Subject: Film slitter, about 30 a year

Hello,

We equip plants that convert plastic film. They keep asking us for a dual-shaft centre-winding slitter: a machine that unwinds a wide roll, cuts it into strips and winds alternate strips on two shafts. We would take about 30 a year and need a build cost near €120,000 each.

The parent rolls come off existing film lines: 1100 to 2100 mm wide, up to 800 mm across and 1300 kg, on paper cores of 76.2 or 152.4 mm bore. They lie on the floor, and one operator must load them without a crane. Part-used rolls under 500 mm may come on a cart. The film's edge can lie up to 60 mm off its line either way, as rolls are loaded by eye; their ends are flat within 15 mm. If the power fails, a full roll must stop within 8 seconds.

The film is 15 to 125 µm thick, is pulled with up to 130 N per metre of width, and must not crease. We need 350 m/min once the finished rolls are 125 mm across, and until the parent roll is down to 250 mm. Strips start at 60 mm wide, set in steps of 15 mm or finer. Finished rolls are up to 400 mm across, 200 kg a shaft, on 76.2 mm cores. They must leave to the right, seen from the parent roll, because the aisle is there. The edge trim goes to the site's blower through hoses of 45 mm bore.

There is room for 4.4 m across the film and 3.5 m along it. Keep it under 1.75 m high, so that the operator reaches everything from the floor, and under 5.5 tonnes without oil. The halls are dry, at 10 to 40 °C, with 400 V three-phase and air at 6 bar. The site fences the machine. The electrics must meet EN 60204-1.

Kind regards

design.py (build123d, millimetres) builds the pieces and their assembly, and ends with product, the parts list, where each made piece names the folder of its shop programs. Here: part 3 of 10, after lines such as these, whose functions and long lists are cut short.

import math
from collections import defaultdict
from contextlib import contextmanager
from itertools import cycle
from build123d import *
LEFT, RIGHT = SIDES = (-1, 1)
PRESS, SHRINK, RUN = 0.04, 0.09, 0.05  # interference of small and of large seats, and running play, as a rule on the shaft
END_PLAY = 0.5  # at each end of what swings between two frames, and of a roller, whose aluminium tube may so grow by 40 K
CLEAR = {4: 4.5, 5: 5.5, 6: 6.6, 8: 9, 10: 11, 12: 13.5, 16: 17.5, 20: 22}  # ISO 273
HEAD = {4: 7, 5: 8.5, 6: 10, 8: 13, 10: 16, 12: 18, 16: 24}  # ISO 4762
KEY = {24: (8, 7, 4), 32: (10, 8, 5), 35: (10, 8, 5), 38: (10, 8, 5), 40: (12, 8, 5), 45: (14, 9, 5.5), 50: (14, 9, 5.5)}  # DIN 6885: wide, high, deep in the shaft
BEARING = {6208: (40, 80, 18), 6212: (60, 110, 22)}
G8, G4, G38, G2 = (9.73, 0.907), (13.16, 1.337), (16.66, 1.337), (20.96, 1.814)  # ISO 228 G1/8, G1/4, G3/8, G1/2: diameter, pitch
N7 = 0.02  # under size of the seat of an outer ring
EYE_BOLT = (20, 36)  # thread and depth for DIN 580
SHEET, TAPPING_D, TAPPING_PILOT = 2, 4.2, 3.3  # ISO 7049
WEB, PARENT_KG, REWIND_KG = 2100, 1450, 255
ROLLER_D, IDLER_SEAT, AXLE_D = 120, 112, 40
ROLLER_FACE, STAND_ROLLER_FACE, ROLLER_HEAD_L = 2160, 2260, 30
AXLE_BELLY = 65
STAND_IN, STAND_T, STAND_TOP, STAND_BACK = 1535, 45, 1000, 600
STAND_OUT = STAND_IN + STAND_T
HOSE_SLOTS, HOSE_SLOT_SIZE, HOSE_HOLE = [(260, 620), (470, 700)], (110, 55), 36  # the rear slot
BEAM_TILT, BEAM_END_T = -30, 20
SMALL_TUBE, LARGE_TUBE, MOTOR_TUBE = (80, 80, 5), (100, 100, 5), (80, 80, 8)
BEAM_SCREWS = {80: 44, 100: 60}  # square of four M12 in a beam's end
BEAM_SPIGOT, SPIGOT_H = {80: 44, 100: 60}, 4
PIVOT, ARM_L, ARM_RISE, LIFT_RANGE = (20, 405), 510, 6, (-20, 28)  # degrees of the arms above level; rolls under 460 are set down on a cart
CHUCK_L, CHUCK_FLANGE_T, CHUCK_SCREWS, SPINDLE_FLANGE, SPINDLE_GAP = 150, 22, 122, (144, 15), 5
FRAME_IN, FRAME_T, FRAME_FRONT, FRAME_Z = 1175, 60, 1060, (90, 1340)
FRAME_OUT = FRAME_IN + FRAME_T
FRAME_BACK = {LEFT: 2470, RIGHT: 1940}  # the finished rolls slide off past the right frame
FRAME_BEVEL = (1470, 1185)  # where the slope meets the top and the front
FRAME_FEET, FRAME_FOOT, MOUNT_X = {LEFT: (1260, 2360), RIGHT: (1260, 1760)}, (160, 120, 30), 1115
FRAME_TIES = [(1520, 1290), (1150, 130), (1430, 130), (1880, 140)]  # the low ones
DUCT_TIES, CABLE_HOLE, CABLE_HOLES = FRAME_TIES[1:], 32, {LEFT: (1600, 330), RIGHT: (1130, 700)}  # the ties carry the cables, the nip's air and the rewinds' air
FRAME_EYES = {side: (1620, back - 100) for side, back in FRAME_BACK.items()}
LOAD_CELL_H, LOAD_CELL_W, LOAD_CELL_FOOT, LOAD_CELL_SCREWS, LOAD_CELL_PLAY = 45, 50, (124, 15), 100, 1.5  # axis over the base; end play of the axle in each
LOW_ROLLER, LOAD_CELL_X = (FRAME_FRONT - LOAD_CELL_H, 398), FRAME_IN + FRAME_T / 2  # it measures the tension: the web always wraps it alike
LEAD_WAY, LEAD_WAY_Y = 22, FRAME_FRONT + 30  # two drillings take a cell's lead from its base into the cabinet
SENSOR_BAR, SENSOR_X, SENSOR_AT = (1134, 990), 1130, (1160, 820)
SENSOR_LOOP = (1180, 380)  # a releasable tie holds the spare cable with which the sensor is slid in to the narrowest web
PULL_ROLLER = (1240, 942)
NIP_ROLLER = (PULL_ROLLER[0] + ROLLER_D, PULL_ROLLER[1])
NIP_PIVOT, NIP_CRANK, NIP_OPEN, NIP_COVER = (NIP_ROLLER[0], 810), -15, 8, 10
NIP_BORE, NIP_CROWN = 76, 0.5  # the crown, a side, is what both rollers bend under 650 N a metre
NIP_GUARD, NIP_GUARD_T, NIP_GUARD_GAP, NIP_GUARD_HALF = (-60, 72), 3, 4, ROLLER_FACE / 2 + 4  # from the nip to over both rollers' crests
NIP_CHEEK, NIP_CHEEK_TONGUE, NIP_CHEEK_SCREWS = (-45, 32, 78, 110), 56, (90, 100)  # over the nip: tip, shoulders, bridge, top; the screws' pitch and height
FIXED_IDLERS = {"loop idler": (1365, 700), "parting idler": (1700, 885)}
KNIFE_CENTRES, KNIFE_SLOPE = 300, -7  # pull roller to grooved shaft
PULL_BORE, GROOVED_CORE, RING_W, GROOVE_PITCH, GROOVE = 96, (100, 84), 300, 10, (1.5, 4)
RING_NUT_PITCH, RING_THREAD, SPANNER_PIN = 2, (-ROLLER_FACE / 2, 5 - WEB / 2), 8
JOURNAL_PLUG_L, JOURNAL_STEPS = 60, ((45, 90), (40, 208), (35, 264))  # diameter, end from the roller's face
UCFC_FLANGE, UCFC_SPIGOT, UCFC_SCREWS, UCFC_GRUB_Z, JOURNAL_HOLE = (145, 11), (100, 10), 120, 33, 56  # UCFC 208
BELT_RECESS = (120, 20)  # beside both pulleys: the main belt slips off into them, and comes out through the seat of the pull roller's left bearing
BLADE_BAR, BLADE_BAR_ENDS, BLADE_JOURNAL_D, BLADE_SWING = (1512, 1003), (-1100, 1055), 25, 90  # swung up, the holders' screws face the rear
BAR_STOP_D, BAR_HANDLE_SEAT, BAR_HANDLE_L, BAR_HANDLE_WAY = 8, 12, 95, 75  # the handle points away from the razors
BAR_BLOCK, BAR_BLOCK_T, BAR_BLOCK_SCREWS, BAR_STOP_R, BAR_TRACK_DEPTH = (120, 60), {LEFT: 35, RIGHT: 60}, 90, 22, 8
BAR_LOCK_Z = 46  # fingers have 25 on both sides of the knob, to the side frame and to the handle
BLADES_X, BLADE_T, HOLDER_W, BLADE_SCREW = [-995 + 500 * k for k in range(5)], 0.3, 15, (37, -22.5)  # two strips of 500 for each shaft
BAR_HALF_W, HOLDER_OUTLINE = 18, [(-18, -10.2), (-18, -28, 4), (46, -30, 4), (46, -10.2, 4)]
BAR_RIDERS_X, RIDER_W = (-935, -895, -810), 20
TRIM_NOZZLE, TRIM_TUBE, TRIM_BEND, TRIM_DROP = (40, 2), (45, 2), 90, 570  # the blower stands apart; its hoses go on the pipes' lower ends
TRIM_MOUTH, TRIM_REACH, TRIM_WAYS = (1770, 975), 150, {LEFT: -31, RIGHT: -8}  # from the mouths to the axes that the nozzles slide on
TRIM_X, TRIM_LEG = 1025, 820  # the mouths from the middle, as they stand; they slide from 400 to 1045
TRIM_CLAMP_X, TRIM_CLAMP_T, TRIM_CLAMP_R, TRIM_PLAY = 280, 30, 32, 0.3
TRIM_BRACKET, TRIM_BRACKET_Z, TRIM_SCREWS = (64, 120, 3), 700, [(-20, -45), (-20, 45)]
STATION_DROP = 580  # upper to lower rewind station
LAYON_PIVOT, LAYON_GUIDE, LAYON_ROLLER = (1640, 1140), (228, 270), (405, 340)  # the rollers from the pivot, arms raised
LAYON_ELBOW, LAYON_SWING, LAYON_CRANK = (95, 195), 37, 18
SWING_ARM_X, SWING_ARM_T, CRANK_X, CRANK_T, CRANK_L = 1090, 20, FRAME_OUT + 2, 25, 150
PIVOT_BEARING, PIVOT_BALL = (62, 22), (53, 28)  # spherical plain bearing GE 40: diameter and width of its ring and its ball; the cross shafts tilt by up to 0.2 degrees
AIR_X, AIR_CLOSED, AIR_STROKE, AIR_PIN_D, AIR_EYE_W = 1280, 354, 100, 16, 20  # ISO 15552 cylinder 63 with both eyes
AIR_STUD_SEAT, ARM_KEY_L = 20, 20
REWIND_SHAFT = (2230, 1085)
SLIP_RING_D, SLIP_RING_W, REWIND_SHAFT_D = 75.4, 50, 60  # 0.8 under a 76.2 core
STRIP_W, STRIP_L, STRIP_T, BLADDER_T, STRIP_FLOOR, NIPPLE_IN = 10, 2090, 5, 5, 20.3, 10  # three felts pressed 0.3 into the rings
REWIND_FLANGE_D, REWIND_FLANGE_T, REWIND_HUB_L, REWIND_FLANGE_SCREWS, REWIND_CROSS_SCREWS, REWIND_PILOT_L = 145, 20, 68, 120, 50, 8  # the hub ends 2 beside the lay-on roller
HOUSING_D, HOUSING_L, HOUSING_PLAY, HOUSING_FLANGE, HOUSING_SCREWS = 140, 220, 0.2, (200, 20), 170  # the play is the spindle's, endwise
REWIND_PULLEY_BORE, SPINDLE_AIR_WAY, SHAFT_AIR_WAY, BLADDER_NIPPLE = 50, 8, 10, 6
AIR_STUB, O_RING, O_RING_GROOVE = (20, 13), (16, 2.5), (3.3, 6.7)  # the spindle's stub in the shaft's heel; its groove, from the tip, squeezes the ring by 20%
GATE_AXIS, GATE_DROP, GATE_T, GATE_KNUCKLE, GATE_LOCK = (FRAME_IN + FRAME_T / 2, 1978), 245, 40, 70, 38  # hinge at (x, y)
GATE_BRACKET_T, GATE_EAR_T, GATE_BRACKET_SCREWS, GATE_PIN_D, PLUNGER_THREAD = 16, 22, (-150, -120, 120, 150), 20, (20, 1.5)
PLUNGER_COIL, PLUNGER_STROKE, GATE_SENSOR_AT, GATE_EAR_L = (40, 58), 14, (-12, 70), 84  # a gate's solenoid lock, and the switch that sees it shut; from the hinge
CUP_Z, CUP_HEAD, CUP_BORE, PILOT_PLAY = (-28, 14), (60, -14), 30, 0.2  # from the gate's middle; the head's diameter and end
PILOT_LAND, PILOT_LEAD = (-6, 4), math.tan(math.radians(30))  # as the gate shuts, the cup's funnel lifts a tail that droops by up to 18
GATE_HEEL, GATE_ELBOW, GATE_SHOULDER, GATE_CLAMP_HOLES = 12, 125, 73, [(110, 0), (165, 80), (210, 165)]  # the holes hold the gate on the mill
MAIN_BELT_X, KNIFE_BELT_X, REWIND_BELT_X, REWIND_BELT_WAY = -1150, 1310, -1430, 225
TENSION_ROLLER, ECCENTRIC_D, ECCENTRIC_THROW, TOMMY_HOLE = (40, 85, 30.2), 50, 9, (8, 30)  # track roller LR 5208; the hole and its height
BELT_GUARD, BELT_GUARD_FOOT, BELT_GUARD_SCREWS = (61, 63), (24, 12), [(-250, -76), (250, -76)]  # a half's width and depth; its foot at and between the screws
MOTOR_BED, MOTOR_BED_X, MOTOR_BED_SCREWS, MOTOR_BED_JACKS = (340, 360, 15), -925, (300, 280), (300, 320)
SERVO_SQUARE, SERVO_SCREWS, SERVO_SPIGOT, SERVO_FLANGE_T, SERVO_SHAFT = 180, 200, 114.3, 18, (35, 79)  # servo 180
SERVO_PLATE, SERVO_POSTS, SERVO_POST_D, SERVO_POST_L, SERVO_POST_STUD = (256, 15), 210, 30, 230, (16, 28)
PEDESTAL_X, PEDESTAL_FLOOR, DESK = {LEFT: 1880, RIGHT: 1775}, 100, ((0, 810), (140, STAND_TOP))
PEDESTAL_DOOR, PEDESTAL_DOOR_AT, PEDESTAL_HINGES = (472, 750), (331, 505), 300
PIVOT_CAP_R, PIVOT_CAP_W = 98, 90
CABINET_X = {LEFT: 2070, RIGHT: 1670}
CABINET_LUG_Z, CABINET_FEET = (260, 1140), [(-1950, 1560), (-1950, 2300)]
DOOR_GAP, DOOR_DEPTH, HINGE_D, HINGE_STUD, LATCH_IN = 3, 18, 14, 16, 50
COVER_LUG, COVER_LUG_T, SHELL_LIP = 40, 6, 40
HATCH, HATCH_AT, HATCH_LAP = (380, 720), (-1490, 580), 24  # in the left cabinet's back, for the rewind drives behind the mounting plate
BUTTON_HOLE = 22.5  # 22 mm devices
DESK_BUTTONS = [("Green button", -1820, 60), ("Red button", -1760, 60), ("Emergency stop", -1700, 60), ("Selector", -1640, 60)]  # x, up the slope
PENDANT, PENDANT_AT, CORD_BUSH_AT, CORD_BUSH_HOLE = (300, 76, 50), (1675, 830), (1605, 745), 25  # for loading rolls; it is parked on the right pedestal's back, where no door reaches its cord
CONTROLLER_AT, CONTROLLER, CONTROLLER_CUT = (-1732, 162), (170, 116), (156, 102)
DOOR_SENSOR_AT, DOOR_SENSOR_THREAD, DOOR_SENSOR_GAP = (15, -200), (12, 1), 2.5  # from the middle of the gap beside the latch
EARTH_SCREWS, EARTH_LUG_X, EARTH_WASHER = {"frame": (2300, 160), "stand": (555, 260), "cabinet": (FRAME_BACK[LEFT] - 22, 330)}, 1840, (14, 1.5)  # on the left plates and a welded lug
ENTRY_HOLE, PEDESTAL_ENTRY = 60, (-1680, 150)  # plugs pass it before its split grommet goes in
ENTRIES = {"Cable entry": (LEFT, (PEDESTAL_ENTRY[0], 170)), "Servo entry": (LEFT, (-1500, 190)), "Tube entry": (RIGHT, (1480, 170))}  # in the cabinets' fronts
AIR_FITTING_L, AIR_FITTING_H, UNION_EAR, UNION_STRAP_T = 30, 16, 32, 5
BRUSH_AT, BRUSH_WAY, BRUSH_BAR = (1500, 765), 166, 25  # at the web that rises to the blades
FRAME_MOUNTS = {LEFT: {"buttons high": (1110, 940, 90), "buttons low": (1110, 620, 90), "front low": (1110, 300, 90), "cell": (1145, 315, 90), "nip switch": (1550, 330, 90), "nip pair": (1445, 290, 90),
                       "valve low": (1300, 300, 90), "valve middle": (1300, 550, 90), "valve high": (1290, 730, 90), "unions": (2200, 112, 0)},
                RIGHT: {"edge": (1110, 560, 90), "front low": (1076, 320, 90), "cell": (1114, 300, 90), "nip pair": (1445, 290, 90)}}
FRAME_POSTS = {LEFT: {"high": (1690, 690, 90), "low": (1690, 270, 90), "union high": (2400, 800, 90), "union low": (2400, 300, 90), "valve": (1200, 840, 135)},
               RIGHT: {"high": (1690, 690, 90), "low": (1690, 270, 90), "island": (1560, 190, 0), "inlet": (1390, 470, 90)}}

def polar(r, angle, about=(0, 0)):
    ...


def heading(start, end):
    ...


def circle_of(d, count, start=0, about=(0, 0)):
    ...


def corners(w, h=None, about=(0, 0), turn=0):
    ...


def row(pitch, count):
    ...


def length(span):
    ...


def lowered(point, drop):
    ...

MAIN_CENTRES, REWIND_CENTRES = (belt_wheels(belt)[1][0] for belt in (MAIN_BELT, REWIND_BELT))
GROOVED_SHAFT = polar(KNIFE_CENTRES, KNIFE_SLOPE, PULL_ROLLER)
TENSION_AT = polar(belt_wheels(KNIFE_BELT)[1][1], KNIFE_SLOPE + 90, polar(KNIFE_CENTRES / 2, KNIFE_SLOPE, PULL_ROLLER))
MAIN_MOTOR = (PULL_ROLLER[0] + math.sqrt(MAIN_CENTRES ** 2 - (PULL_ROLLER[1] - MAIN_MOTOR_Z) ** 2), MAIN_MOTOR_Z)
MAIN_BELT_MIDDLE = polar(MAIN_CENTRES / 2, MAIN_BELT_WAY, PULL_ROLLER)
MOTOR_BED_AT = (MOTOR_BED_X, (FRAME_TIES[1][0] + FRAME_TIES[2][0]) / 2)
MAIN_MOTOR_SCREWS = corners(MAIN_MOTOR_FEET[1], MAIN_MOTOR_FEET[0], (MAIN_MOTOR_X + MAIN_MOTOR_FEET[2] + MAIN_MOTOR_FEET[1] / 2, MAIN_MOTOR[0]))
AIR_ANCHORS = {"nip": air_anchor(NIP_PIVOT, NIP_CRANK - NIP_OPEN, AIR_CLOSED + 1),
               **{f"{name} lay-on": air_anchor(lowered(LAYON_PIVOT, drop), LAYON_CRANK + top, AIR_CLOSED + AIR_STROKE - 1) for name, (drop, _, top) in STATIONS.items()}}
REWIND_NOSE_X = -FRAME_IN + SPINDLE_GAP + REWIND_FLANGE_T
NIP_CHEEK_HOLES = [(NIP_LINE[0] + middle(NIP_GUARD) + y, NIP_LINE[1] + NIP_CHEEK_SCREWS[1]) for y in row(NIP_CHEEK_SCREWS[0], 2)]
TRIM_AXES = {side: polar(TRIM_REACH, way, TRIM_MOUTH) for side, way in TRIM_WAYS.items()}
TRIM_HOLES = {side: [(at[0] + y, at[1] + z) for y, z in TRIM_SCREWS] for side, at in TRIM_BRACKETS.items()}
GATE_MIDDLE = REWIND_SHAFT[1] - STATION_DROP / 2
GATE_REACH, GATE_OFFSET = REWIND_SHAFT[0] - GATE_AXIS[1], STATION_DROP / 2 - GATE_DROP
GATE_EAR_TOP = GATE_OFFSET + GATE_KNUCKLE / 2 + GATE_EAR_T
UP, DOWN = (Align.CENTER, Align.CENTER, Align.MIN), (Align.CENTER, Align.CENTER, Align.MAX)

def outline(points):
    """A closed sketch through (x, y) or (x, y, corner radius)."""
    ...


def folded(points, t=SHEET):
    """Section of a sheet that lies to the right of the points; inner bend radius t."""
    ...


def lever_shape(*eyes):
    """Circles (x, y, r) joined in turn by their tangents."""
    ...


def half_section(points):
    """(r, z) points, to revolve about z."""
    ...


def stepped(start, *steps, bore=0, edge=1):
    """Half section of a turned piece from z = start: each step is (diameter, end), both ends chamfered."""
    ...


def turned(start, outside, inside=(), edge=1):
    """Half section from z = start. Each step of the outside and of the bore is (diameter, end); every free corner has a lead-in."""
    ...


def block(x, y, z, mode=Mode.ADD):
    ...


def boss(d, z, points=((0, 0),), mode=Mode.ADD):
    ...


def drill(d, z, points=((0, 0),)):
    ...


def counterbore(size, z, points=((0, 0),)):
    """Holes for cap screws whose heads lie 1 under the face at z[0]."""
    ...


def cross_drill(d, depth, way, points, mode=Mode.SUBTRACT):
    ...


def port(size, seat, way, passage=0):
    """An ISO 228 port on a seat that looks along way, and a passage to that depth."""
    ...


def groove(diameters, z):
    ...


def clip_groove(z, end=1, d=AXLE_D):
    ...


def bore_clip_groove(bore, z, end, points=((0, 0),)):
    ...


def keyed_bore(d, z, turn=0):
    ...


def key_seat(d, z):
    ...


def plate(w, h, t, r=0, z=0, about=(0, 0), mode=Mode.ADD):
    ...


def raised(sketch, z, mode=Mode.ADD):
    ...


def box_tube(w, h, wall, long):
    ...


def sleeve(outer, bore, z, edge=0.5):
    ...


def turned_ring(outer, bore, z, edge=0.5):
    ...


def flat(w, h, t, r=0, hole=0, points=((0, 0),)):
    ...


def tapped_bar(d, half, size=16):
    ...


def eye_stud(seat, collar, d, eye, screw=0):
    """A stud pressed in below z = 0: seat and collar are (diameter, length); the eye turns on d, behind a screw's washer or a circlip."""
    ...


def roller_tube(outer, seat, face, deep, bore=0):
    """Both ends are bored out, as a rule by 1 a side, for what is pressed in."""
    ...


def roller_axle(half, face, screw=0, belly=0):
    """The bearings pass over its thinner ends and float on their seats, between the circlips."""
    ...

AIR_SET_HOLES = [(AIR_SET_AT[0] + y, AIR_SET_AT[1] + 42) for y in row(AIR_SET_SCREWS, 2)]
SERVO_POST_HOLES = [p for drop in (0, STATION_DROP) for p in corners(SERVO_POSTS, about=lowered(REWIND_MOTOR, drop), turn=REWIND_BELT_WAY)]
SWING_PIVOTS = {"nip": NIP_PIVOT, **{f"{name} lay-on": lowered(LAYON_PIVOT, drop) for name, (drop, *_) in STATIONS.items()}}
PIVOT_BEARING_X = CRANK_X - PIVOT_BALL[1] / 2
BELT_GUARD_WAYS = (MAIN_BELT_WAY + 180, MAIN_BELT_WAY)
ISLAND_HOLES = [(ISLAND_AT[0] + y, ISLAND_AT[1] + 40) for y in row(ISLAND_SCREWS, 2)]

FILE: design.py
def cabinet_lugs(side, heights=CABINET_LUG_Z):
    return [(y, z) for y in (FRAME_FRONT + 22, FRAME_BACK[side] - 22) for z in heights]


def side_frame(side):
    """Drawn in the machine's y and z; its thickness runs along the machine's x."""
    outer, inner = through = (0, FRAME_T) if side == LEFT else (FRAME_T, 0)
    (low, top), back, drops = FRAME_Z, FRAME_BACK[side], (0, STATION_DROP)
    with BuildPart() as wall:
        raised(outline([(FRAME_FRONT, low), (back, low), (back, top), (FRAME_BEVEL[0], top), (FRAME_FRONT, FRAME_BEVEL[1])]), (0, FRAME_T))
        counterbore(12, through, [p for at in FRAME_TIES for p in corners(BEAM_SCREWS[80], about=at)])
        drill(BEAM_SPIGOT[80], (inner, inner + side * (SPIGOT_H + 1)), FRAME_TIES)
        drill(HOSE_HOLE, through, DUCT_TIES)
        drill(CABLE_HOLE, through, [CABLE_HOLES[side]])
        cross_drill(*EYE_BOLT, (0, -1, 0), [(y, top, FRAME_T / 2) for y in FRAME_EYES[side]])
        counterbore(16, through, [SENSOR_BAR, *FIXED_IDLERS.values()])
        drill(JOURNAL_HOLE, through, [PULL_ROLLER, GROOVED_SHAFT, *SWING_PIVOTS.values()])
        for at in (PULL_ROLLER, GROOVED_SHAFT):  # UCFC 208 frame
            drill(UCFC_SPIGOT[0], (outer, outer - side * (UCFC_SPIGOT[1] + 2)), [at])
            drill(12, (outer, outer - side * 28), circle_of(UCFC_SCREWS, 4, 45, at))
        drill(PIVOT_BEARING[0] - N7, (outer, outer - side * (FRAME_OUT - PIVOT_BEARING_X + PIVOT_BEARING[1] / 2)), SWING_PIVOTS.values())  # housing seat GE 40
        drill(AIR_STUD_SEAT, (outer, outer - side * 32), AIR_ANCHORS.values())
        drill(8, (inner, inner + side * 22), [(BLADE_BAR[0] + y, BLADE_BAR[1]) for y in row(BAR_BLOCK_SCREWS, 2)])
        counterbore(6, (inner, outer), cabinet_lugs(side))
        cross_drill(10, 26, (1, 0, 0), [(FRAME_FRONT, LOW_ROLLER[1] + z, FRAME_T / 2) for z in row(LOAD_CELL_SCREWS, 2)])
        cross_drill(LEAD_WAY - 8, LEAD_WAY_Y - FRAME_FRONT, (1, 0, 0), [(FRAME_FRONT, LOW_ROLLER[1], FRAME_T / 2)])
        drill(LEAD_WAY, (outer, outer - side * (FRAME_T / 2 + 10)), [(LEAD_WAY_Y, LOW_ROLLER[1])])
        cross_drill(16, 36, (0, 1, 0), [(y + dy, low, FRAME_T / 2) for y in FRAME_FEET[side] for dy in row(90, 2)])
        counterbore(6, through, [BRUSH_AT])
        drill(6, (inner, inner + side * 16), TRIM_HOLES[side] + NIP_CHEEK_HOLES)
        drill(6, (outer, outer - side * 16), [EARTH_SCREWS["frame"]] if side == LEFT else AIR_SET_HOLES + ISLAND_HOLES)
        drill(6, (outer, outer - side * 16), [at[:2] for at in (FRAME_MOUNTS[side] | FRAME_POSTS[side]).values()])
        if side == LEFT:
            drill(UCFC_SPIGOT[0], through, [PULL_ROLLER])
            drill(BELT_RECESS[0], (inner, inner - BELT_RECESS[1]), [PULL_ROLLER, MAIN_MOTOR])
            drill(6, (inner, inner - 16), [polar(v, way + 90, polar(u, way, MAIN_BELT_MIDDLE)) for way in BELT_GUARD_WAYS for u, v in BELT_GUARD_SCREWS])
            for drop in drops:
                drill(HOUSING_D, through, [lowered(REWIND_SHAFT, drop)])
                drill(12, (outer, outer + 28), circle_of(HOUSING_SCREWS, 4, 45, lowered(REWIND_SHAFT, drop)))
            drill(SERVO_POST_STUD[0], (outer, outer + SERVO_POST_STUD[1] + 4), SERVO_POST_HOLES)
        else:
            drill(6, (inner, inner + 16), [SENSOR_LOOP])
            drill(12, (outer, outer - 32), [polar(ECCENTRIC_THROW, KNIFE_SLOPE, TENSION_AT)])
            cross_drill(12, 28, (-1, 0, 0), [(back, GATE_MIDDLE + z, FRAME_T / 2) for z in GATE_BRACKET_SCREWS])
    return wall.part


def make_left_side_frame():
    return side_frame(LEFT)


def make_right_side_frame():
    return side_frame(RIGHT)


def make_frame_foot():
    """Origin: on the mount's stud; x points to the side frame."""
    with BuildPart() as foot:
        plate(*FRAME_FOOT, 8, about=(FRAME_OUT - MOUNT_X - FRAME_FOOT[0] / 2, 0))
        drill(CLEAR[20], (0, FRAME_FOOT[2]))
        counterbore(16, (0, FRAME_FOOT[2]), [(FRAME_IN + FRAME_T / 2 - MOUNT_X, y) for y in row(90, 2)])
    return foot.part


def make_frame_tie():
    return box_tube(*SMALL_TUBE, 2 * (FRAME_IN - BEAM_END_T))


def make_motor_tie():
    with BuildPart() as tie:
        add(box_tube(*MOTOR_TUBE, 2 * (FRAME_IN - BEAM_END_T)))
        cross_drill(8, 8, (0, -1, 0), [(0, 40, MOTOR_BED_X + z) for z in row(MOTOR_BED_SCREWS[0], 2)])
    return tie.part

def make_motor_bed():
    with BuildPart() as bed:
        plate(*MOTOR_BED, 8)
        drill(CLEAR[8], (0, MOTOR_BED[2]), corners(*MOTOR_BED_SCREWS))
        drill(12, (0, MOTOR_BED[2]), corners(*MOTOR_BED_JACKS))
        drill(10, (0, MOTOR_BED[2]), [(x - MOTOR_BED_AT[0], y - MOTOR_BED_AT[1]) for x, y in MAIN_MOTOR_SCREWS])
    return bed.part


def make_belt_guard():
    """One of two halves that close round both shafts; the front one comes off for the belt. Origin: on the side frame, midway between the shafts; x runs along the belt."""
    (half, deep), (foot, waist), t = BELT_GUARD, BELT_GUARD_FOOT, SHEET
    end, ears = MAIN_CENTRES / 2 + half, [BELT_GUARD_SCREWS[1][0] + x for x in row(60, 2)]
    with BuildPart() as guard:
        extrude(Plane.YZ * folded([(-half - foot, t), (-half, t), (-half, deep), (0, deep)]), amount=end - 2 * t, both=True)
        extrude(Plane.XZ * folded([(-end, 0), (-end, deep), (end, deep), (end, 0)]), amount=half - 2 * t, dir=(0, -1, 0))
        block((-ears[0], ears[0]), (-half - foot, -half - waist), (0, t), Mode.SUBTRACT)
        for way in SIDES:
            block((way * ears[1], way * end), (-half - foot, t - half), (0, 2 * t), Mode.SUBTRACT)
        drill(CLEAR[6], (0, t), BELT_GUARD_SCREWS)
        drill(JOURNAL_STEPS[0][0] + 5, (deep - t, deep), circle_of(MAIN_CENTRES, 2))
    return guard.part


def make_sensor_bar():
    return tapped_bar(AXLE_D - RUN, FRAME_IN)


def make_sensor_carrier():
    eye = (SENSOR_AT[0] - SENSOR_BAR[0], SENSOR_AT[1] - SENSOR_BAR[1])
    with BuildPart() as carrier:
        raised(lever_shape((0, 0, 36), (*eye, 28)), (0, 20))
        drill(AXLE_D, (0, 20))
        drill(CLEAR[5], (0, 20), [(eye[0] + y, eye[1]) for y in row(30, 2)])
        cross_drill(8, 40, (-1, 0, 0), [(0, 0, 10)])
    return carrier.part


# ---------------------------------------------------------------- pull roller, nip, grooved shaft and blades
def make_pull_roller_tube():
    return roller_tube(ROLLER_D, PULL_BORE, ROLLER_FACE, JOURNAL_PLUG_L)


MAIN_KEY_Z, KNIFE_KEY_Z, PULLEY_KEY_L = -MAIN_BELT_X - ROLLER_FACE / 2 - 3, KNIFE_BELT_X - ROLLER_FACE / 2 + 5, 36


def roller_journal(plug):
    with BuildPart() as journal:
        revolve(turned(-JOURNAL_PLUG_L, [(plug + SHRINK, 0), *JOURNAL_STEPS]), Axis.Z)  # shrunk into the tube
        key_seat(45, (MAIN_KEY_Z - PULLEY_KEY_L / 2, MAIN_KEY_Z + PULLEY_KEY_L / 2))
        key_seat(35, (KNIFE_KEY_Z - PULLEY_KEY_L / 2, KNIFE_KEY_Z + PULLEY_KEY_L / 2))
    return journal.part


def make_pull_journal():
    return roller_journal(PULL_BORE)


def make_grooved_shaft_journal():
    return roller_journal(GROOVED_CORE[1])


def make_grooved_shaft_core():
    return roller_tube(*GROOVED_CORE, ROLLER_FACE, JOURNAL_PLUG_L)  # M100x2 at its left end


def make_grooved_ring():
    r, (wide, deep) = ROLLER_D / 2, GROOVE
    grooves = [p for z in row(GROOVE_PITCH, RING_W // GROOVE_PITCH) for p in ((r, z - wide / 2), (r - deep, z - wide / 2), (r - deep, z + wide / 2), (r, z + wide / 2))]
    bore = (GROOVED_CORE[0] + RUN) / 2
    with BuildPart() as ring:
        revolve(half_section([(bore, -RING_W / 2), (r, -RING_W / 2), *grooves, (r, RING_W / 2), (bore, RING_W / 2)]), Axis.Z)
    return ring.part


def make_ring_nut():
    wide = (ROLLER_FACE - WEB) / 2
    with BuildPart() as nut:
        revolve(stepped(0, (ROLLER_D - 1, wide), bore=GROOVED_CORE[0]), Axis.Z)
        for x, y in circle_of(ROLLER_D, 4):
            with Locations(Plane(origin=(x, y, wide / 2), z_dir=(-x, -y, 0)).offset(5)):  # for a pin spanner
                Cylinder(SPANNER_PIN / 2, 5, align=DOWN, mode=Mode.SUBTRACT)
                Cone(SPANNER_PIN / 2, 0, 0.3 * SPANNER_PIN, align=UP, mode=Mode.SUBTRACT)
        cross_drill(6, ROLLER_D, (1, 1, 0), [(0, 0, wide / 2)])  # locking screw
    return nut.part


def make_ring_collar():
    """Shrunk onto the core: the shoulder against which the nut clamps the grooved rings."""
    return turned_ring(ROLLER_D - 1, GROOVED_CORE[0] - SHRINK, (0, (ROLLER_FACE - WEB) / 2))


ECCENTRIC_SEAT = [KNIFE_BELT_X - FRAME_OUT + z for z in row(TENSION_ROLLER[2], 2)]
ECCENTRIC_L = round(ECCENTRIC_SEAT[1]) + 6


def make_belt_eccentric():
    """A tommy bar turns it about its screw until the roller has the knife belt taut; the screw clamps it."""
    with BuildPart() as post:
        revolve(turned(0, [(ECCENTRIC_D, ECCENTRIC_SEAT[0]), (TENSION_ROLLER[0], ECCENTRIC_L)]), Axis.Z)  # shaft seat LR 5208
        clip_groove(ECCENTRIC_SEAT[1])
        drill(CLEAR[12], (0, ECCENTRIC_L), [(ECCENTRIC_THROW, 0)])
        cross_drill(TOMMY_HOLE[0], ECCENTRIC_D, (-1, 0, 0), [(ECCENTRIC_THROW, 0, TOMMY_HOLE[1])])
    return post.part


def make_nip_core():
    _, outer, wide = BEARING[6208]
    return roller_tube(ROLLER_D - 2 * NIP_COVER, outer - N7, ROLLER_FACE, wide, NIP_BORE)  # housing seat 6208


def make_nip_cover():
    half, r = ROLLER_FACE / 2 - 5, ROLLER_D / 2
    with BuildPart() as cover:
        with BuildSketch(Plane.XZ):
            with BuildLine():
                Polyline((r - NIP_CROWN, half), (r - NIP_COVER, half), (r - NIP_COVER, -half), (r - NIP_CROWN, -half))
                for end in SIDES:
                    TangentArc((r, 0), (r - NIP_CROWN, end * half), tangent=(0, end))
            make_face()
        revolve(axis=Axis.Z)
    return cover.part


def arm_hub(key):
    """Keyed hub 40, with a set screw opposite the key."""
    keyed_bore(AXLE_D, (0, SWING_ARM_T), key)
    cross_drill(8, 45, (*polar(-1, key), 0), [(0, 0, SWING_ARM_T / 2)])


NIP_TIP = (0, NIP_ROLLER[1] - NIP_PIVOT[1])


def make_nip_lever():
    with BuildPart() as lever:
        raised(lever_shape((0, 0, 38), (*NIP_TIP, 28)), (0, SWING_ARM_T))
        arm_hub(NIP_CRANK)
        drill(CLEAR[12], (0, SWING_ARM_T), [NIP_TIP])
    return lever.part


def make_nip_guard():
    """It stands still over the nip, which is the origin; a keel between the rollers stiffens it."""
    under = ROLLER_D / 2 + NIP_GUARD_GAP
    keel = math.sqrt(2) * under - ROLLER_D / 2
    with BuildPart() as guard:
        raised(folded([(NIP_GUARD[1], under), (under - keel, under), (0, keel), (keel - under, under), (NIP_GUARD[0], under)], NIP_GUARD_T), (-NIP_GUARD_HALF, NIP_GUARD_HALF))
    return guard.part


def make_nip_guard_cheek():
    """It closes the nip's end, and bridges the lever to the side frame; x runs outward, y up."""
    (tip, shoulder, bridge, top), (pitch, height) = NIP_CHEEK, NIP_CHEEK_SCREWS
    t, half, wall = NIP_GUARD_T, length(NIP_GUARD) / 2, FRAME_IN - NIP_GUARD_HALF - NIP_GUARD_T
    with BuildPart() as cheek:
        raised(folded([(0, tip), (0, bridge), (wall, bridge), (wall, top)], t), (-half, half))
        for end in SIDES:
            block((0, t), (tip, shoulder), (end * NIP_CHEEK_TONGUE / 2, end * half), Mode.SUBTRACT)
        cross_drill(CLEAR[6], t, (1, 0, 0), [(wall, height, z) for z in row(pitch, 2)])
    return cheek.part


def dovetail(play=0):
    """The 60 degree rail under the blade bar."""
    return [(7 + play, -10), (11.6 + play, -18 - play), (-11.6 - play, -18 - play), (-7 - play, -10)]


def make_blade_bar():
    half = BAR_HALF_W
    with BuildPart() as bar:
        raised(outline([(-half, -10), (-half, half, 3), (half, half, 3), (half, -10), *dovetail()]), BLADE_BAR_ENDS)
        for side, end in zip(SIDES, BLADE_BAR_ENDS):
            boss(BLADE_JOURNAL_D - RUN, (end, side * (FRAME_IN - 0.2)))
    return bar.part


def make_blade_holder():
    with BuildPart() as holder:
        raised(outline(HOLDER_OUTLINE), (0, HOLDER_W))
        raised(outline(dovetail(RUN)), (0, HOLDER_W), Mode.SUBTRACT)
        drill(4, (0, HOLDER_W), [BLADE_SCREW])
        cross_drill(6, 14, (0, -1, 0), [(0, -18, HOLDER_W / 2)])
    return holder.part


def make_blade_clamp():
    return sleeve(16, CLEAR[4], (0, 3))


def make_bar_rider():
    """A clamp that marks a width setting on the blade bar."""
    with BuildPart() as rider:
        raised(outline([(-28, -9), (-18.5, -9), (-18.5, 18, 1), (18, 18, 1), (18, -9), (28, -9), (28, 30, 6), (-28, 30, 6)]), (0, RIDER_W))
        cross_drill(6, 10, (1, 0, 0), [(-28, 4, RIDER_W / 2)])
    return rider.part


def stop_track():
    with BuildSketch() as sketch:
        SlotArc(CenterArc((0, 0), BAR_STOP_R, 180, -BLADE_SWING), BAR_STOP_D + 2 * RUN)
    return sketch.sketch


def bar_block(side):
    """z runs from the side frame toward the middle of the machine. The right one is relieved, so that it bears no longer than the left."""
    t = BAR_BLOCK_T[side]
    with BuildPart() as seat:
        plate(*BAR_BLOCK, t, 6)
        drill(BLADE_JOURNAL_D, (0, t))
        counterbore(8, (t, 0), [(x, 0) for x in row(BAR_BLOCK_SCREWS, 2)])
        if side == RIGHT:
            drill(BLADE_JOURNAL_D + 2, (0, t - BAR_BLOCK_T[LEFT]))
            cross_drill(8, BAR_BLOCK[1] / 2, (0, -1, 0), [(0, 0, BAR_LOCK_Z)])
            raised(stop_track(), (t - BAR_TRACK_DEPTH, t), Mode.SUBTRACT)
    return seat.part


def make_left_bar_block():
    return bar_block(LEFT)


def make_right_bar_block():
    return bar_block(RIGHT)


BAR_COLLAR_L, BAR_LEVER_Z, BAR_COLLAR_SCREW = FRAME_IN - BAR_BLOCK_T[RIGHT] - 1 - BLADE_BAR_ENDS[1], 15, 40
BAR_STOP_AT = polar(BAR_STOP_R, 180 - BAR_HANDLE_WAY)


def make_bar_collar():
    with BuildPart() as collar:
        revolve(stepped(0, (60, BAR_COLLAR_L), bore=BLADE_JOURNAL_D), Axis.Z)
        drill(BAR_STOP_D, (0, BAR_COLLAR_L), [BAR_STOP_AT])
        cross_drill(BAR_HANDLE_SEAT, 30, (1, 0, 0), [(0, 0, BAR_LEVER_Z)])
        cross_drill(8, 30, (0, 1, 0), [(0, 0, BAR_COLLAR_SCREW)])
    return collar.part


def make_bar_handle():
    seat, stem = (BAR_HANDLE_SEAT + PRESS) / 2, BAR_HANDLE_SEAT / 2 + 1
    with BuildPart() as handle:
        revolve(half_section([(0, 0), (seat - 0.5, 0), (seat, 0.5), (seat, 16), (stem, 16), (stem, 50), (10, BAR_HANDLE_L - 11), (10, BAR_HANDLE_L, 8), (0, BAR_HANDLE_L)]), Axis.Z)
    return handle.part


# ---------------------------------------------------------------- lay-on arms and their cranks
TRIM_SPAN = TRIM_CLAMP_X + FRAME_IN - TRIM_BRACKET[2] - TRIM_TUBE[0] / 2
TRIM_PIPE_WAY, TRIM_NOZZLE_WAY = ([(0, 0, 0), (0, first, 0), (second, first, 0)] for first, second in ((TRIM_DROP, TRIM_SPAN), (TRIM_REACH, TRIM_LEG)))
TRIM_CENTRES = math.dist(*TRIM_AXES.values())


def bent_tube(d, wall, way):
    with BuildPart() as pipe:
        with BuildLine():
            FilletPolyline(*way, radius=TRIM_BEND)
        with BuildSketch(Plane.XZ):
            Circle(d / 2)
            Circle(d / 2 - wall, mode=Mode.SUBTRACT)
        sweep()
    return pipe.part


def make_trim_nozzle():
    """It sucks the edge trim off over the parting idler. Its long leg slides in a trim pipe, to the edge of any web."""
    return bent_tube(*TRIM_NOZZLE, TRIM_NOZZLE_WAY)


def make_trim_pipe():
    """It takes a nozzle's trim across the machine, and down the far side frame."""
    return bent_tube(*TRIM_TUBE, TRIM_PIPE_WAY)


def make_trim_clamp():
    """Welded on the end of one trim pipe and round the other; its knob locks the nozzle."""
    with BuildPart() as clamp:
        raised(lever_shape((0, 0, TRIM_CLAMP_R), (0, TRIM_CENTRES, TRIM_CLAMP_R)), (0, TRIM_CLAMP_T))
        drill(TRIM_NOZZLE[0] + TRIM_PLAY, (0, TRIM_CLAMP_T))
        drill(TRIM_TUBE[0] + TRIM_PLAY, (0, TRIM_CLAMP_T), [(0, TRIM_CENTRES)])
        cross_drill(8, TRIM_CLAMP_R, (-1, 0, 0), [(0, 0, TRIM_CLAMP_T / 2)])
    return clamp.part


def make_trim_bracket():
    return flat(*TRIM_BRACKET, 6, CLEAR[6], TRIM_SCREWS)


CROSS_SHAFT_KEYS = [end * x for end in SIDES for x in (SWING_ARM_X + SWING_ARM_T / 2, CRANK_X + ARM_KEY_L / 2)]
ARM_KEY_SEATS = [[z + end for end in row(ARM_KEY_L + KEY[AXLE_D][0], 2)] for z in CROSS_SHAFT_KEYS]  # a square-ended key bears over its whole length


def make_cross_shaft():
    with BuildPart() as shaft:
        add(roller_axle(CRANK_X + CRANK_T + 9, ROLLER_FACE, belly=AXLE_BELLY))
        for end in SIDES:
            clip_groove(end * (CRANK_X + CRANK_T + END_PLAY), end)
        for span in ARM_KEY_SEATS:
            key_seat(AXLE_D, span)
    return shaft.part


def make_layon_arm():
    with BuildPart() as arm:
        raised(lever_shape((0, 0, 42), (*LAYON_ELBOW, 45), (*LAYON_GUIDE, 58), (*LAYON_ROLLER, 45)), (0, SWING_ARM_T))
        arm_hub(LAYON_CRANK)
        drill(CLEAR[12], (0, SWING_ARM_T), [LAYON_GUIDE, LAYON_ROLLER])
    return arm.part


def make_crank():
    with BuildPart() as crank:
        raised(lever_shape((0, 0, 36), (CRANK_L, 0, 22)), (0, CRANK_T))
        keyed_bore(AXLE_D, (0, CRANK_T))
        drill(20, (0, CRANK_T), [(CRANK_L, 0)])
    return crank.part


def make_crank_stud():
    return eye_stud((AIR_STUD_SEAT, CRANK_T), (28, AIR_X - AIR_EYE_W / 2 - 0.5 - CRANK_X - CRANK_T), AIR_PIN_D, AIR_EYE_W)


def make_air_anchor_stud():
    return eye_stud((AIR_STUD_SEAT, 30), (28, AIR_X - AIR_EYE_W / 2 - 0.5 - FRAME_OUT), AIR_PIN_D, AIR_EYE_W)


# ---------------------------------------------------------------- rewind shafts, their spindles and gates
REWIND_KEY_Z, REWIND_SPINDLE_END = -REWIND_BELT_X - FRAME_IN + 5, 295
REWIND_SPINDLE_TIP = -SPINDLE_GAP - REWIND_FLANGE_T - REWIND_PILOT_L - AIR_STUB[1]
REWIND_FLANGE_HOLES = circle_of(REWIND_FLANGE_SCREWS, 4, 45)


def make_spindle_housing():
    """The outer rings slide in their seats; the shoulders lie closer together than the spacer is long, so that nothing preloads the balls."""
    _, outer, wide = BEARING[6212]
    with BuildPart() as housing:
        revolve(turned(0, [(HOUSING_D - RUN, FRAME_T), (HOUSING_FLANGE[0], FRAME_T + HOUSING_FLANGE[1]), (HOUSING_D, HOUSING_L)],
                       [(outer, wide + HOUSING_PLAY), (outer - 12, HOUSING_L - wide), (outer, HOUSING_L)]), Axis.Z)  # housing seat 6212, H7
        drill(CLEAR[12], (FRAME_T, FRAME_T + HOUSING_FLANGE[1]), circle_of(HOUSING_SCREWS, 4, 45))
    return housing.part


def make_spindle_spacer():
    """Between the inner rings, so that the lock nut clamps past the balls."""
    bore, _, wide = BEARING[6212]
    return turned_ring(72, bore + 0.2, (0, HOUSING_L - 2 * wide))


def make_rewind_spindle():
    nose = -SPINDLE_GAP - REWIND_FLANGE_T
    with BuildPart() as spindle:
        revolve(turned(REWIND_SPINDLE_TIP, [(AIR_STUB[0] - 2 * RUN, nose - REWIND_PILOT_L), (SLIP_RING_D - RUN, nose), (REWIND_FLANGE_D, -SPINDLE_GAP), (72, 0), (60, HOUSING_L - 5),
                                            (57, HOUSING_L - 1), (60, HOUSING_L + 14), (REWIND_PULLEY_BORE, REWIND_SPINDLE_END)]), Axis.Z)  # shaft seat 6212, KM 12 thread
        groove((O_RING[0], AIR_STUB[0]), [REWIND_SPINDLE_TIP + z for z in O_RING_GROOVE])
        drill(SPINDLE_AIR_WAY, (REWIND_SPINDLE_TIP, REWIND_SPINDLE_END))
        drill(12, (nose, -SPINDLE_GAP), REWIND_FLANGE_HOLES)
        port(G4, (0, 0, REWIND_SPINDLE_END), (0, 0, 1))  # for the rotary union
        key_seat(REWIND_PULLEY_BORE, (REWIND_KEY_Z - PULLEY_KEY_L / 2, REWIND_KEY_Z + PULLEY_KEY_L / 2))
    return spindle.part


def radial_holes(d, outer, depth, z):
    for x, y in circle_of(outer, 3):
        cross_drill(d, depth, (-x, -y, 0), [(x, y, z)])


def make_rewind_flange():
    """z runs from the spindle's nose along the shaft."""
    with BuildPart() as flange:
        revolve(turned(0, [(REWIND_FLANGE_D, REWIND_FLANGE_T), (98, REWIND_HUB_L)], [(SLIP_RING_D, REWIND_HUB_L)]), Axis.Z)
        counterbore(12, (REWIND_FLANGE_T, 0), REWIND_FLANGE_HOLES)
        radial_holes(CLEAR[8], 98, 14, REWIND_CROSS_SCREWS)
        radial_holes(HEAD[8] + 2, 98, 8, REWIND_CROSS_SCREWS)
    return flange.part


REWIND_HEEL, NIPPLE_Z, END_COLLAR_W = REWIND_NOSE_X + REWIND_PILOT_L + 1, NIPPLE_IN - STRIP_L / 2, 20
AIR_SOCKET = [(AIR_STUB[0] / 2 + 1, REWIND_HEEL), (AIR_STUB[0] / 2, REWIND_HEEL + 3), (AIR_STUB[0] / 2, REWIND_HEEL + AIR_STUB[1] + 1)]  # with a lead-in for the O-ring


def strip_shape(play=0):
    with BuildSketch() as sketch:
        SlotOverall(STRIP_L - play, STRIP_W - play)
    return sketch.sketch


def strip_floors():
    return [Plane(origin=(x, y, 0), x_dir=(0, 0, 1), z_dir=(x, y, 0)) for x, y in circle_of(2 * STRIP_FLOOR, 3)]


def make_rewind_shaft():
    """Origin: middle of the web. Air comes in at the heel and reaches a bladder in each slot."""
    heel, body, pilot = (SLIP_RING_D - RUN) / 2, (REWIND_SHAFT_D - 2 * RUN) / 2, (CUP_BORE - PILOT_PLAY) / 2
    neck, land, tip = (GATE_AXIS[0] + z for z in (CUP_Z[0] - 4, PILOT_LAND[1], CUP_Z[1]))
    with BuildPart() as shaft:
        revolve(half_section([(0, AIR_SOCKET[-1][1]), *AIR_SOCKET[::-1], (heel - 1, REWIND_HEEL), (heel, REWIND_HEEL + 1), (heel, -WEB / 2), (body, -WEB / 2), (body, neck - 30),
                              (pilot, neck), (pilot, land), (pilot - (tip - land) * PILOT_LEAD, tip), (0, tip)]), Axis.Z)
        drill(SHAFT_AIR_WAY, (REWIND_HEEL, NIPPLE_Z + 5))
        radial_holes(8, SLIP_RING_D, 25, REWIND_NOSE_X + REWIND_CROSS_SCREWS)
        radial_holes(BLADDER_NIPPLE, REWIND_SHAFT_D, 27, NIPPLE_Z)
        for floor in strip_floors():
            extrude(floor * strip_shape(), amount=STRIP_W, mode=Mode.SUBTRACT)
    return shaft.part


def make_end_collar():
    with BuildPart() as collar:
        revolve(stepped(0, (SLIP_RING_D, END_COLLAR_W), bore=REWIND_SHAFT_D, edge=2), Axis.Z)
        cross_drill(6, SLIP_RING_D, (1, 0, 0), [(0, 0, END_COLLAR_W / 2)])
    return collar.part


def make_centre_cup():
    """The shaft's tail floats endwise in its plain bore, so that the rolls' weight doesn't push the gate open."""
    (face, end), (seat, _, wide), bore = CUP_Z, BEARING[6208], CUP_BORE / 2
    with BuildPart() as cup:
        revolve(stepped(face, CUP_HEAD, (seat + 10, -wide / 2), (seat, end), bore=CUP_BORE), Axis.Z)  # shaft seat 6208
        revolve(half_section([(0, face), (bore + (PILOT_LAND[0] - face) * PILOT_LEAD, face), (bore, PILOT_LAND[0]), (0, PILOT_LAND[0])]), Axis.Z, mode=Mode.SUBTRACT)
        clip_groove(wide / 2)
    return cup.part


def gate_shape():
    knuckle = GATE_KNUCKLE / 2 - 0.1
    with BuildSketch() as sketch:
        add(lever_shape((GATE_ELBOW, 0, knuckle), (GATE_REACH, GATE_DROP, 55)))
        add(outline([(-GATE_T / 2, -knuckle), (GATE_ELBOW, -knuckle), (GATE_ELBOW, knuckle), (-GATE_T / 2, knuckle)]))
        fillet(sketch.vertices().sort_by_distance((GATE_ELBOW - 20, knuckle))[0], 20)
    return sketch.sketch


def make_gate():
    """Origin: middle of the hinge, whose pin runs along y; the bearing lies toward +x and +y."""
    half, knuckle = GATE_T / 2, GATE_KNUCKLE / 2 - 0.1
    with BuildPart() as gate:
        raised(gate_shape(), (-half, half))
        chamfer(gate.edges().filter_by(Axis.Y).group_by(Axis.X)[0], GATE_HEEL)  # clears the bracket as it swings
        cross_drill(GATE_PIN_D, GATE_KNUCKLE, (0, 1, 0), [(0, -GATE_KNUCKLE / 2, 0)])
        cross_drill(12, GATE_KNUCKLE, (0, -1, 0), [(GATE_LOCK, knuckle, 0)])
        drill(CLEAR[6], (-half, half), GATE_CLAMP_HOLES)
        drill(GATE_SHOULDER, (-half, half), [(GATE_REACH, GATE_DROP)])
        drill(BEARING[6208][1], (-BEARING[6208][2] / 2, half), [(GATE_REACH, GATE_DROP)])  # housing seat 6208
        bore_clip_groove(BEARING[6208][1], BEARING[6208][2] / 2, 1, [(GATE_REACH, GATE_DROP)])
    return gate.part


def make_gate_bracket():
    """Origin: on the hinge pin, midway between the two gates."""
    back, half = FRAME_BACK[RIGHT] - GATE_AXIS[1], (-FRAME_T / 2, FRAME_T / 2)
    with BuildPart() as bracket:
        block(half, (back, back + GATE_BRACKET_T), row(2 * GATE_BRACKET_SCREWS[-1] + 30, 2))
        block(half, (back, GATE_EAR_L), (-GATE_EAR_TOP, GATE_EAR_TOP))
        for end in SIDES:
            block(half, (back + GATE_BRACKET_T, 100), (end * (GATE_OFFSET - GATE_KNUCKLE / 2), end * (GATE_OFFSET + GATE_KNUCKLE / 2)), Mode.SUBTRACT)
            drill(PLUNGER_THREAD[0], (end * GATE_EAR_TOP, end * GATE_OFFSET), [(0, GATE_LOCK)])  # M20x1.5 for the lock
            drill(DOOR_SENSOR_THREAD[0], (end * GATE_EAR_TOP, end * GATE_OFFSET), [GATE_SENSOR_AT])
        drill(GATE_PIN_D, (-GATE_EAR_TOP, GATE_EAR_TOP))
        cross_drill(8, FRAME_T, (1, 0, 0), [(0, 0, 0)])
        cross_drill(CLEAR[12], GATE_BRACKET_T, (0, 1, 0), [(0, back, z) for z in GATE_BRACKET_SCREWS])
    return bracket.part


def make_gate_pin():
    return sleeve(GATE_PIN_D - RUN, 0, (-GATE_EAR_TOP, GATE_EAR_TOP), 1)


def make_servo_post():
    """Its stud is screwed into the side frame with a tommy bar."""
    d, long = SERVO_POST_STUD
    with BuildPart() as post:
        revolve(stepped(-long, (d, -4), (d - 3, 0), (SERVO_POST_D, SERVO_POST_L)), Axis.Z)
        drill(12, (SERVO_POST_L, SERVO_POST_L - 30))
        cross_drill(TOMMY_HOLE[0], SERVO_POST_D, (1, 0, 0), [(-SERVO_POST_D / 2, 0, SERVO_POST_L / 2)])
    return post.part


def make_servo_plate():
    with BuildPart() as seat:
        plate(SERVO_PLATE[0], *SERVO_PLATE, 20)
        drill(SERVO_SPIGOT, (0, SERVO_PLATE[1]))  # servo 180 input
        drill(12, (0, SERVO_PLATE[1]), circle_of(SERVO_SCREWS, 4, 45))
        with BuildSketch():
            with Locations(*corners(SERVO_POSTS)):
                SlotOverall(22, CLEAR[12])  # belt take-up
        extrude(amount=SERVO_PLATE[1], mode=Mode.SUBTRACT)
    return seat.part


UNION_STRAP_TIP = (UNION_EAR - REWIND_CENTRES, 0)


def make_union_strap():
    """From two of the servo plate's screws to the rotary union, whose housing it keeps from turning."""
    first, second = corners(SERVO_POSTS)[:2]
    with BuildPart() as strap:
        raised(lever_shape((*first, 13), (*UNION_STRAP_TIP, 10), (*second, 13)), (0, UNION_STRAP_T))
        drill(CLEAR[12], (0, UNION_STRAP_T), [first, second])
        drill(5, (0, UNION_STRAP_T), [UNION_STRAP_TIP])
    return strap.part


# ---------------------------------------------------------------- pedestals and cabinets
def pedestal_section(side):
    top = list(DESK) if side == LEFT else [(0, STAND_TOP)]
    return [(0, PEDESTAL_FLOOR), *top, (STAND_BACK, STAND_TOP), (STAND_BACK, PEDESTAL_FLOOR)]


def cabinet_section(side):
    return [(FRAME_FRONT, FRAME_Z[0]), (FRAME_FRONT, FRAME_Z[1]), (FRAME_BACK[side], FRAME_Z[1]), (FRAME_BACK[side], FRAME_Z[0])]


def hooded(section):
    """Front, top and a lip at the back: a deeper U would not leave the brake."""
    return [*section[:-1], lowered(section[-2], SHELL_LIP)]


def housing_floor(section, span, *holes):
    """The floor, folded up into the back wall; each hole in that is (diameter, place)."""
    with BuildPart() as floor:
        raised(folded([hooded(section)[-1], section[-1], (section[0][0] + SHEET, section[0][1])]), (0, length(span)))
        for d, (x, z) in holes:
            cross_drill(d, SHEET, (-1, 0, 0), [(section[-1][0], z, x - span[0])])
    return floor.part


def shell_span(side, inner, outer):
    """From where to where a housing's shell runs along the machine's x."""
    return tuple(sorted((side * inner, side * (outer[side] - SHEET))))


PEDESTAL_SPAN = {side: shell_span(side, STAND_OUT, PEDESTAL_X) for side in SIDES}
CABINET_SPAN = {side: shell_span(side, FRAME_OUT, CABINET_X) for side in SIDES}
DESK_SLOPE = heading(*DESK)
PIVOT_CAP_WRAP = math.degrees(math.acos(PIVOT[0] / (PIVOT_CAP_R - SHEET)))


def pedestal_shell(side):
    """Drawn in the machine's y and z, from the shell's left edge along the machine's x."""
    start, deep = PEDESTAL_SPAN[side][0], length(PEDESTAL_SPAN[side])
    with BuildPart() as shell:
        raised(folded(hooded(pedestal_section(side))), (0, deep))
        half = math.sqrt((PIVOT_CAP_R - SHEET) ** 2 - PIVOT[0] ** 2)
        block((0, SHEET), (PIVOT[1] - half, PIVOT[1] + half), [side * x - start for x in (STAND_OUT, STAND_OUT + PIVOT_CAP_W - SHEET)], Mode.SUBTRACT)
        if side == LEFT:
            inward = (*polar(1, DESK_SLOPE - 90), 0)
            cross_drill(BUTTON_HOLE, SHEET, inward, [(*polar(up, DESK_SLOPE, DESK[0]), x - start) for _, x, up in DESK_BUTTONS])
            with BuildSketch(Plane(origin=(*polar(CONTROLLER_AT[1], DESK_SLOPE, DESK[0]), CONTROLLER_AT[0] - start), x_dir=(0, 0, 1), z_dir=inward)):
                Rectangle(*CONTROLLER_CUT)
            extrude(amount=SHEET, mode=Mode.SUBTRACT)
    return shell.part


def make_left_pedestal_shell():
    return pedestal_shell(LEFT)


def make_right_pedestal_shell():
    return pedestal_shell(RIGHT)


def door_opening(door, doors=1):
    return doors * (door[0] + DOOR_GAP) + DOOR_GAP, door[1] + 2 * DOOR_GAP


def door_frame(section, door, at, doors=1):
    with BuildPart() as face:
        raised(outline([section[0], *((*p, 2 * SHEET) for p in section[1:-1]), section[-1]]), (0, SHEET))
        plate(*door_opening(door, doors), SHEET, 2, about=at, mode=Mode.SUBTRACT)
    return face.part


def hinge_studs(at, wide, rise, edges):
    """Holes for the fixed leaves at the front (-1) or rear (1) edge of an opening."""
    return [(at[0] + edge * (wide / 2 + HINGE_STUD), at[1] + z - 20) for edge in edges for z in (-rise, rise)]


def pedestal_face(side):
    with BuildPart() as face:
        add(door_frame(pedestal_section(side), PEDESTAL_DOOR, PEDESTAL_DOOR_AT))
        drill(CLEAR[6], (0, SHEET), hinge_studs(PEDESTAL_DOOR_AT, PEDESTAL_DOOR[0] + DOOR_GAP, PEDESTAL_HINGES, [-side]))
    return face.part


def make_left_pedestal_face():
    return pedestal_face(LEFT)


def make_right_pedestal_face():
    return pedestal_face(RIGHT)

def make_left_pedestal_floor():
    return housing_floor(pedestal_section(LEFT), PEDESTAL_SPAN[LEFT], (ENTRY_HOLE, PEDESTAL_ENTRY))


def make_right_pedestal_floor():
    return housing_floor(pedestal_section(RIGHT), PEDESTAL_SPAN[RIGHT], (CORD_BUSH_HOLE, CORD_BUSH_AT))


def make_pivot_cap_band():
    with BuildPart() as band:
        section = stepped(0, (2 * PIVOT_CAP_R, PIVOT_CAP_W - SHEET), bore=2 * (PIVOT_CAP_R - SHEET), edge=0)
        revolve(Rot(0, 0, 180 - PIVOT_CAP_WRAP) * section, Axis.Z, 2 * PIVOT_CAP_WRAP)
    return band.part


def make_pivot_cap_end():
    with BuildPart() as end:
        boss(2 * PIVOT_CAP_R, (0, SHEET))
        block((-PIVOT[0], PIVOT_CAP_R), (-PIVOT_CAP_R, PIVOT_CAP_R), (0, SHEET), Mode.SUBTRACT)
    return end.part


def entry_holes(side):
    cross_drill(ENTRY_HOLE, SHEET, (1, 0, 0), [(FRAME_FRONT, z, x - CABINET_SPAN[side][0]) for hand, (x, z) in ENTRIES.values() if hand == side])


def hatch_screws(size):
    return corners(size[0] - HATCH_LAP, size[1] - 240)
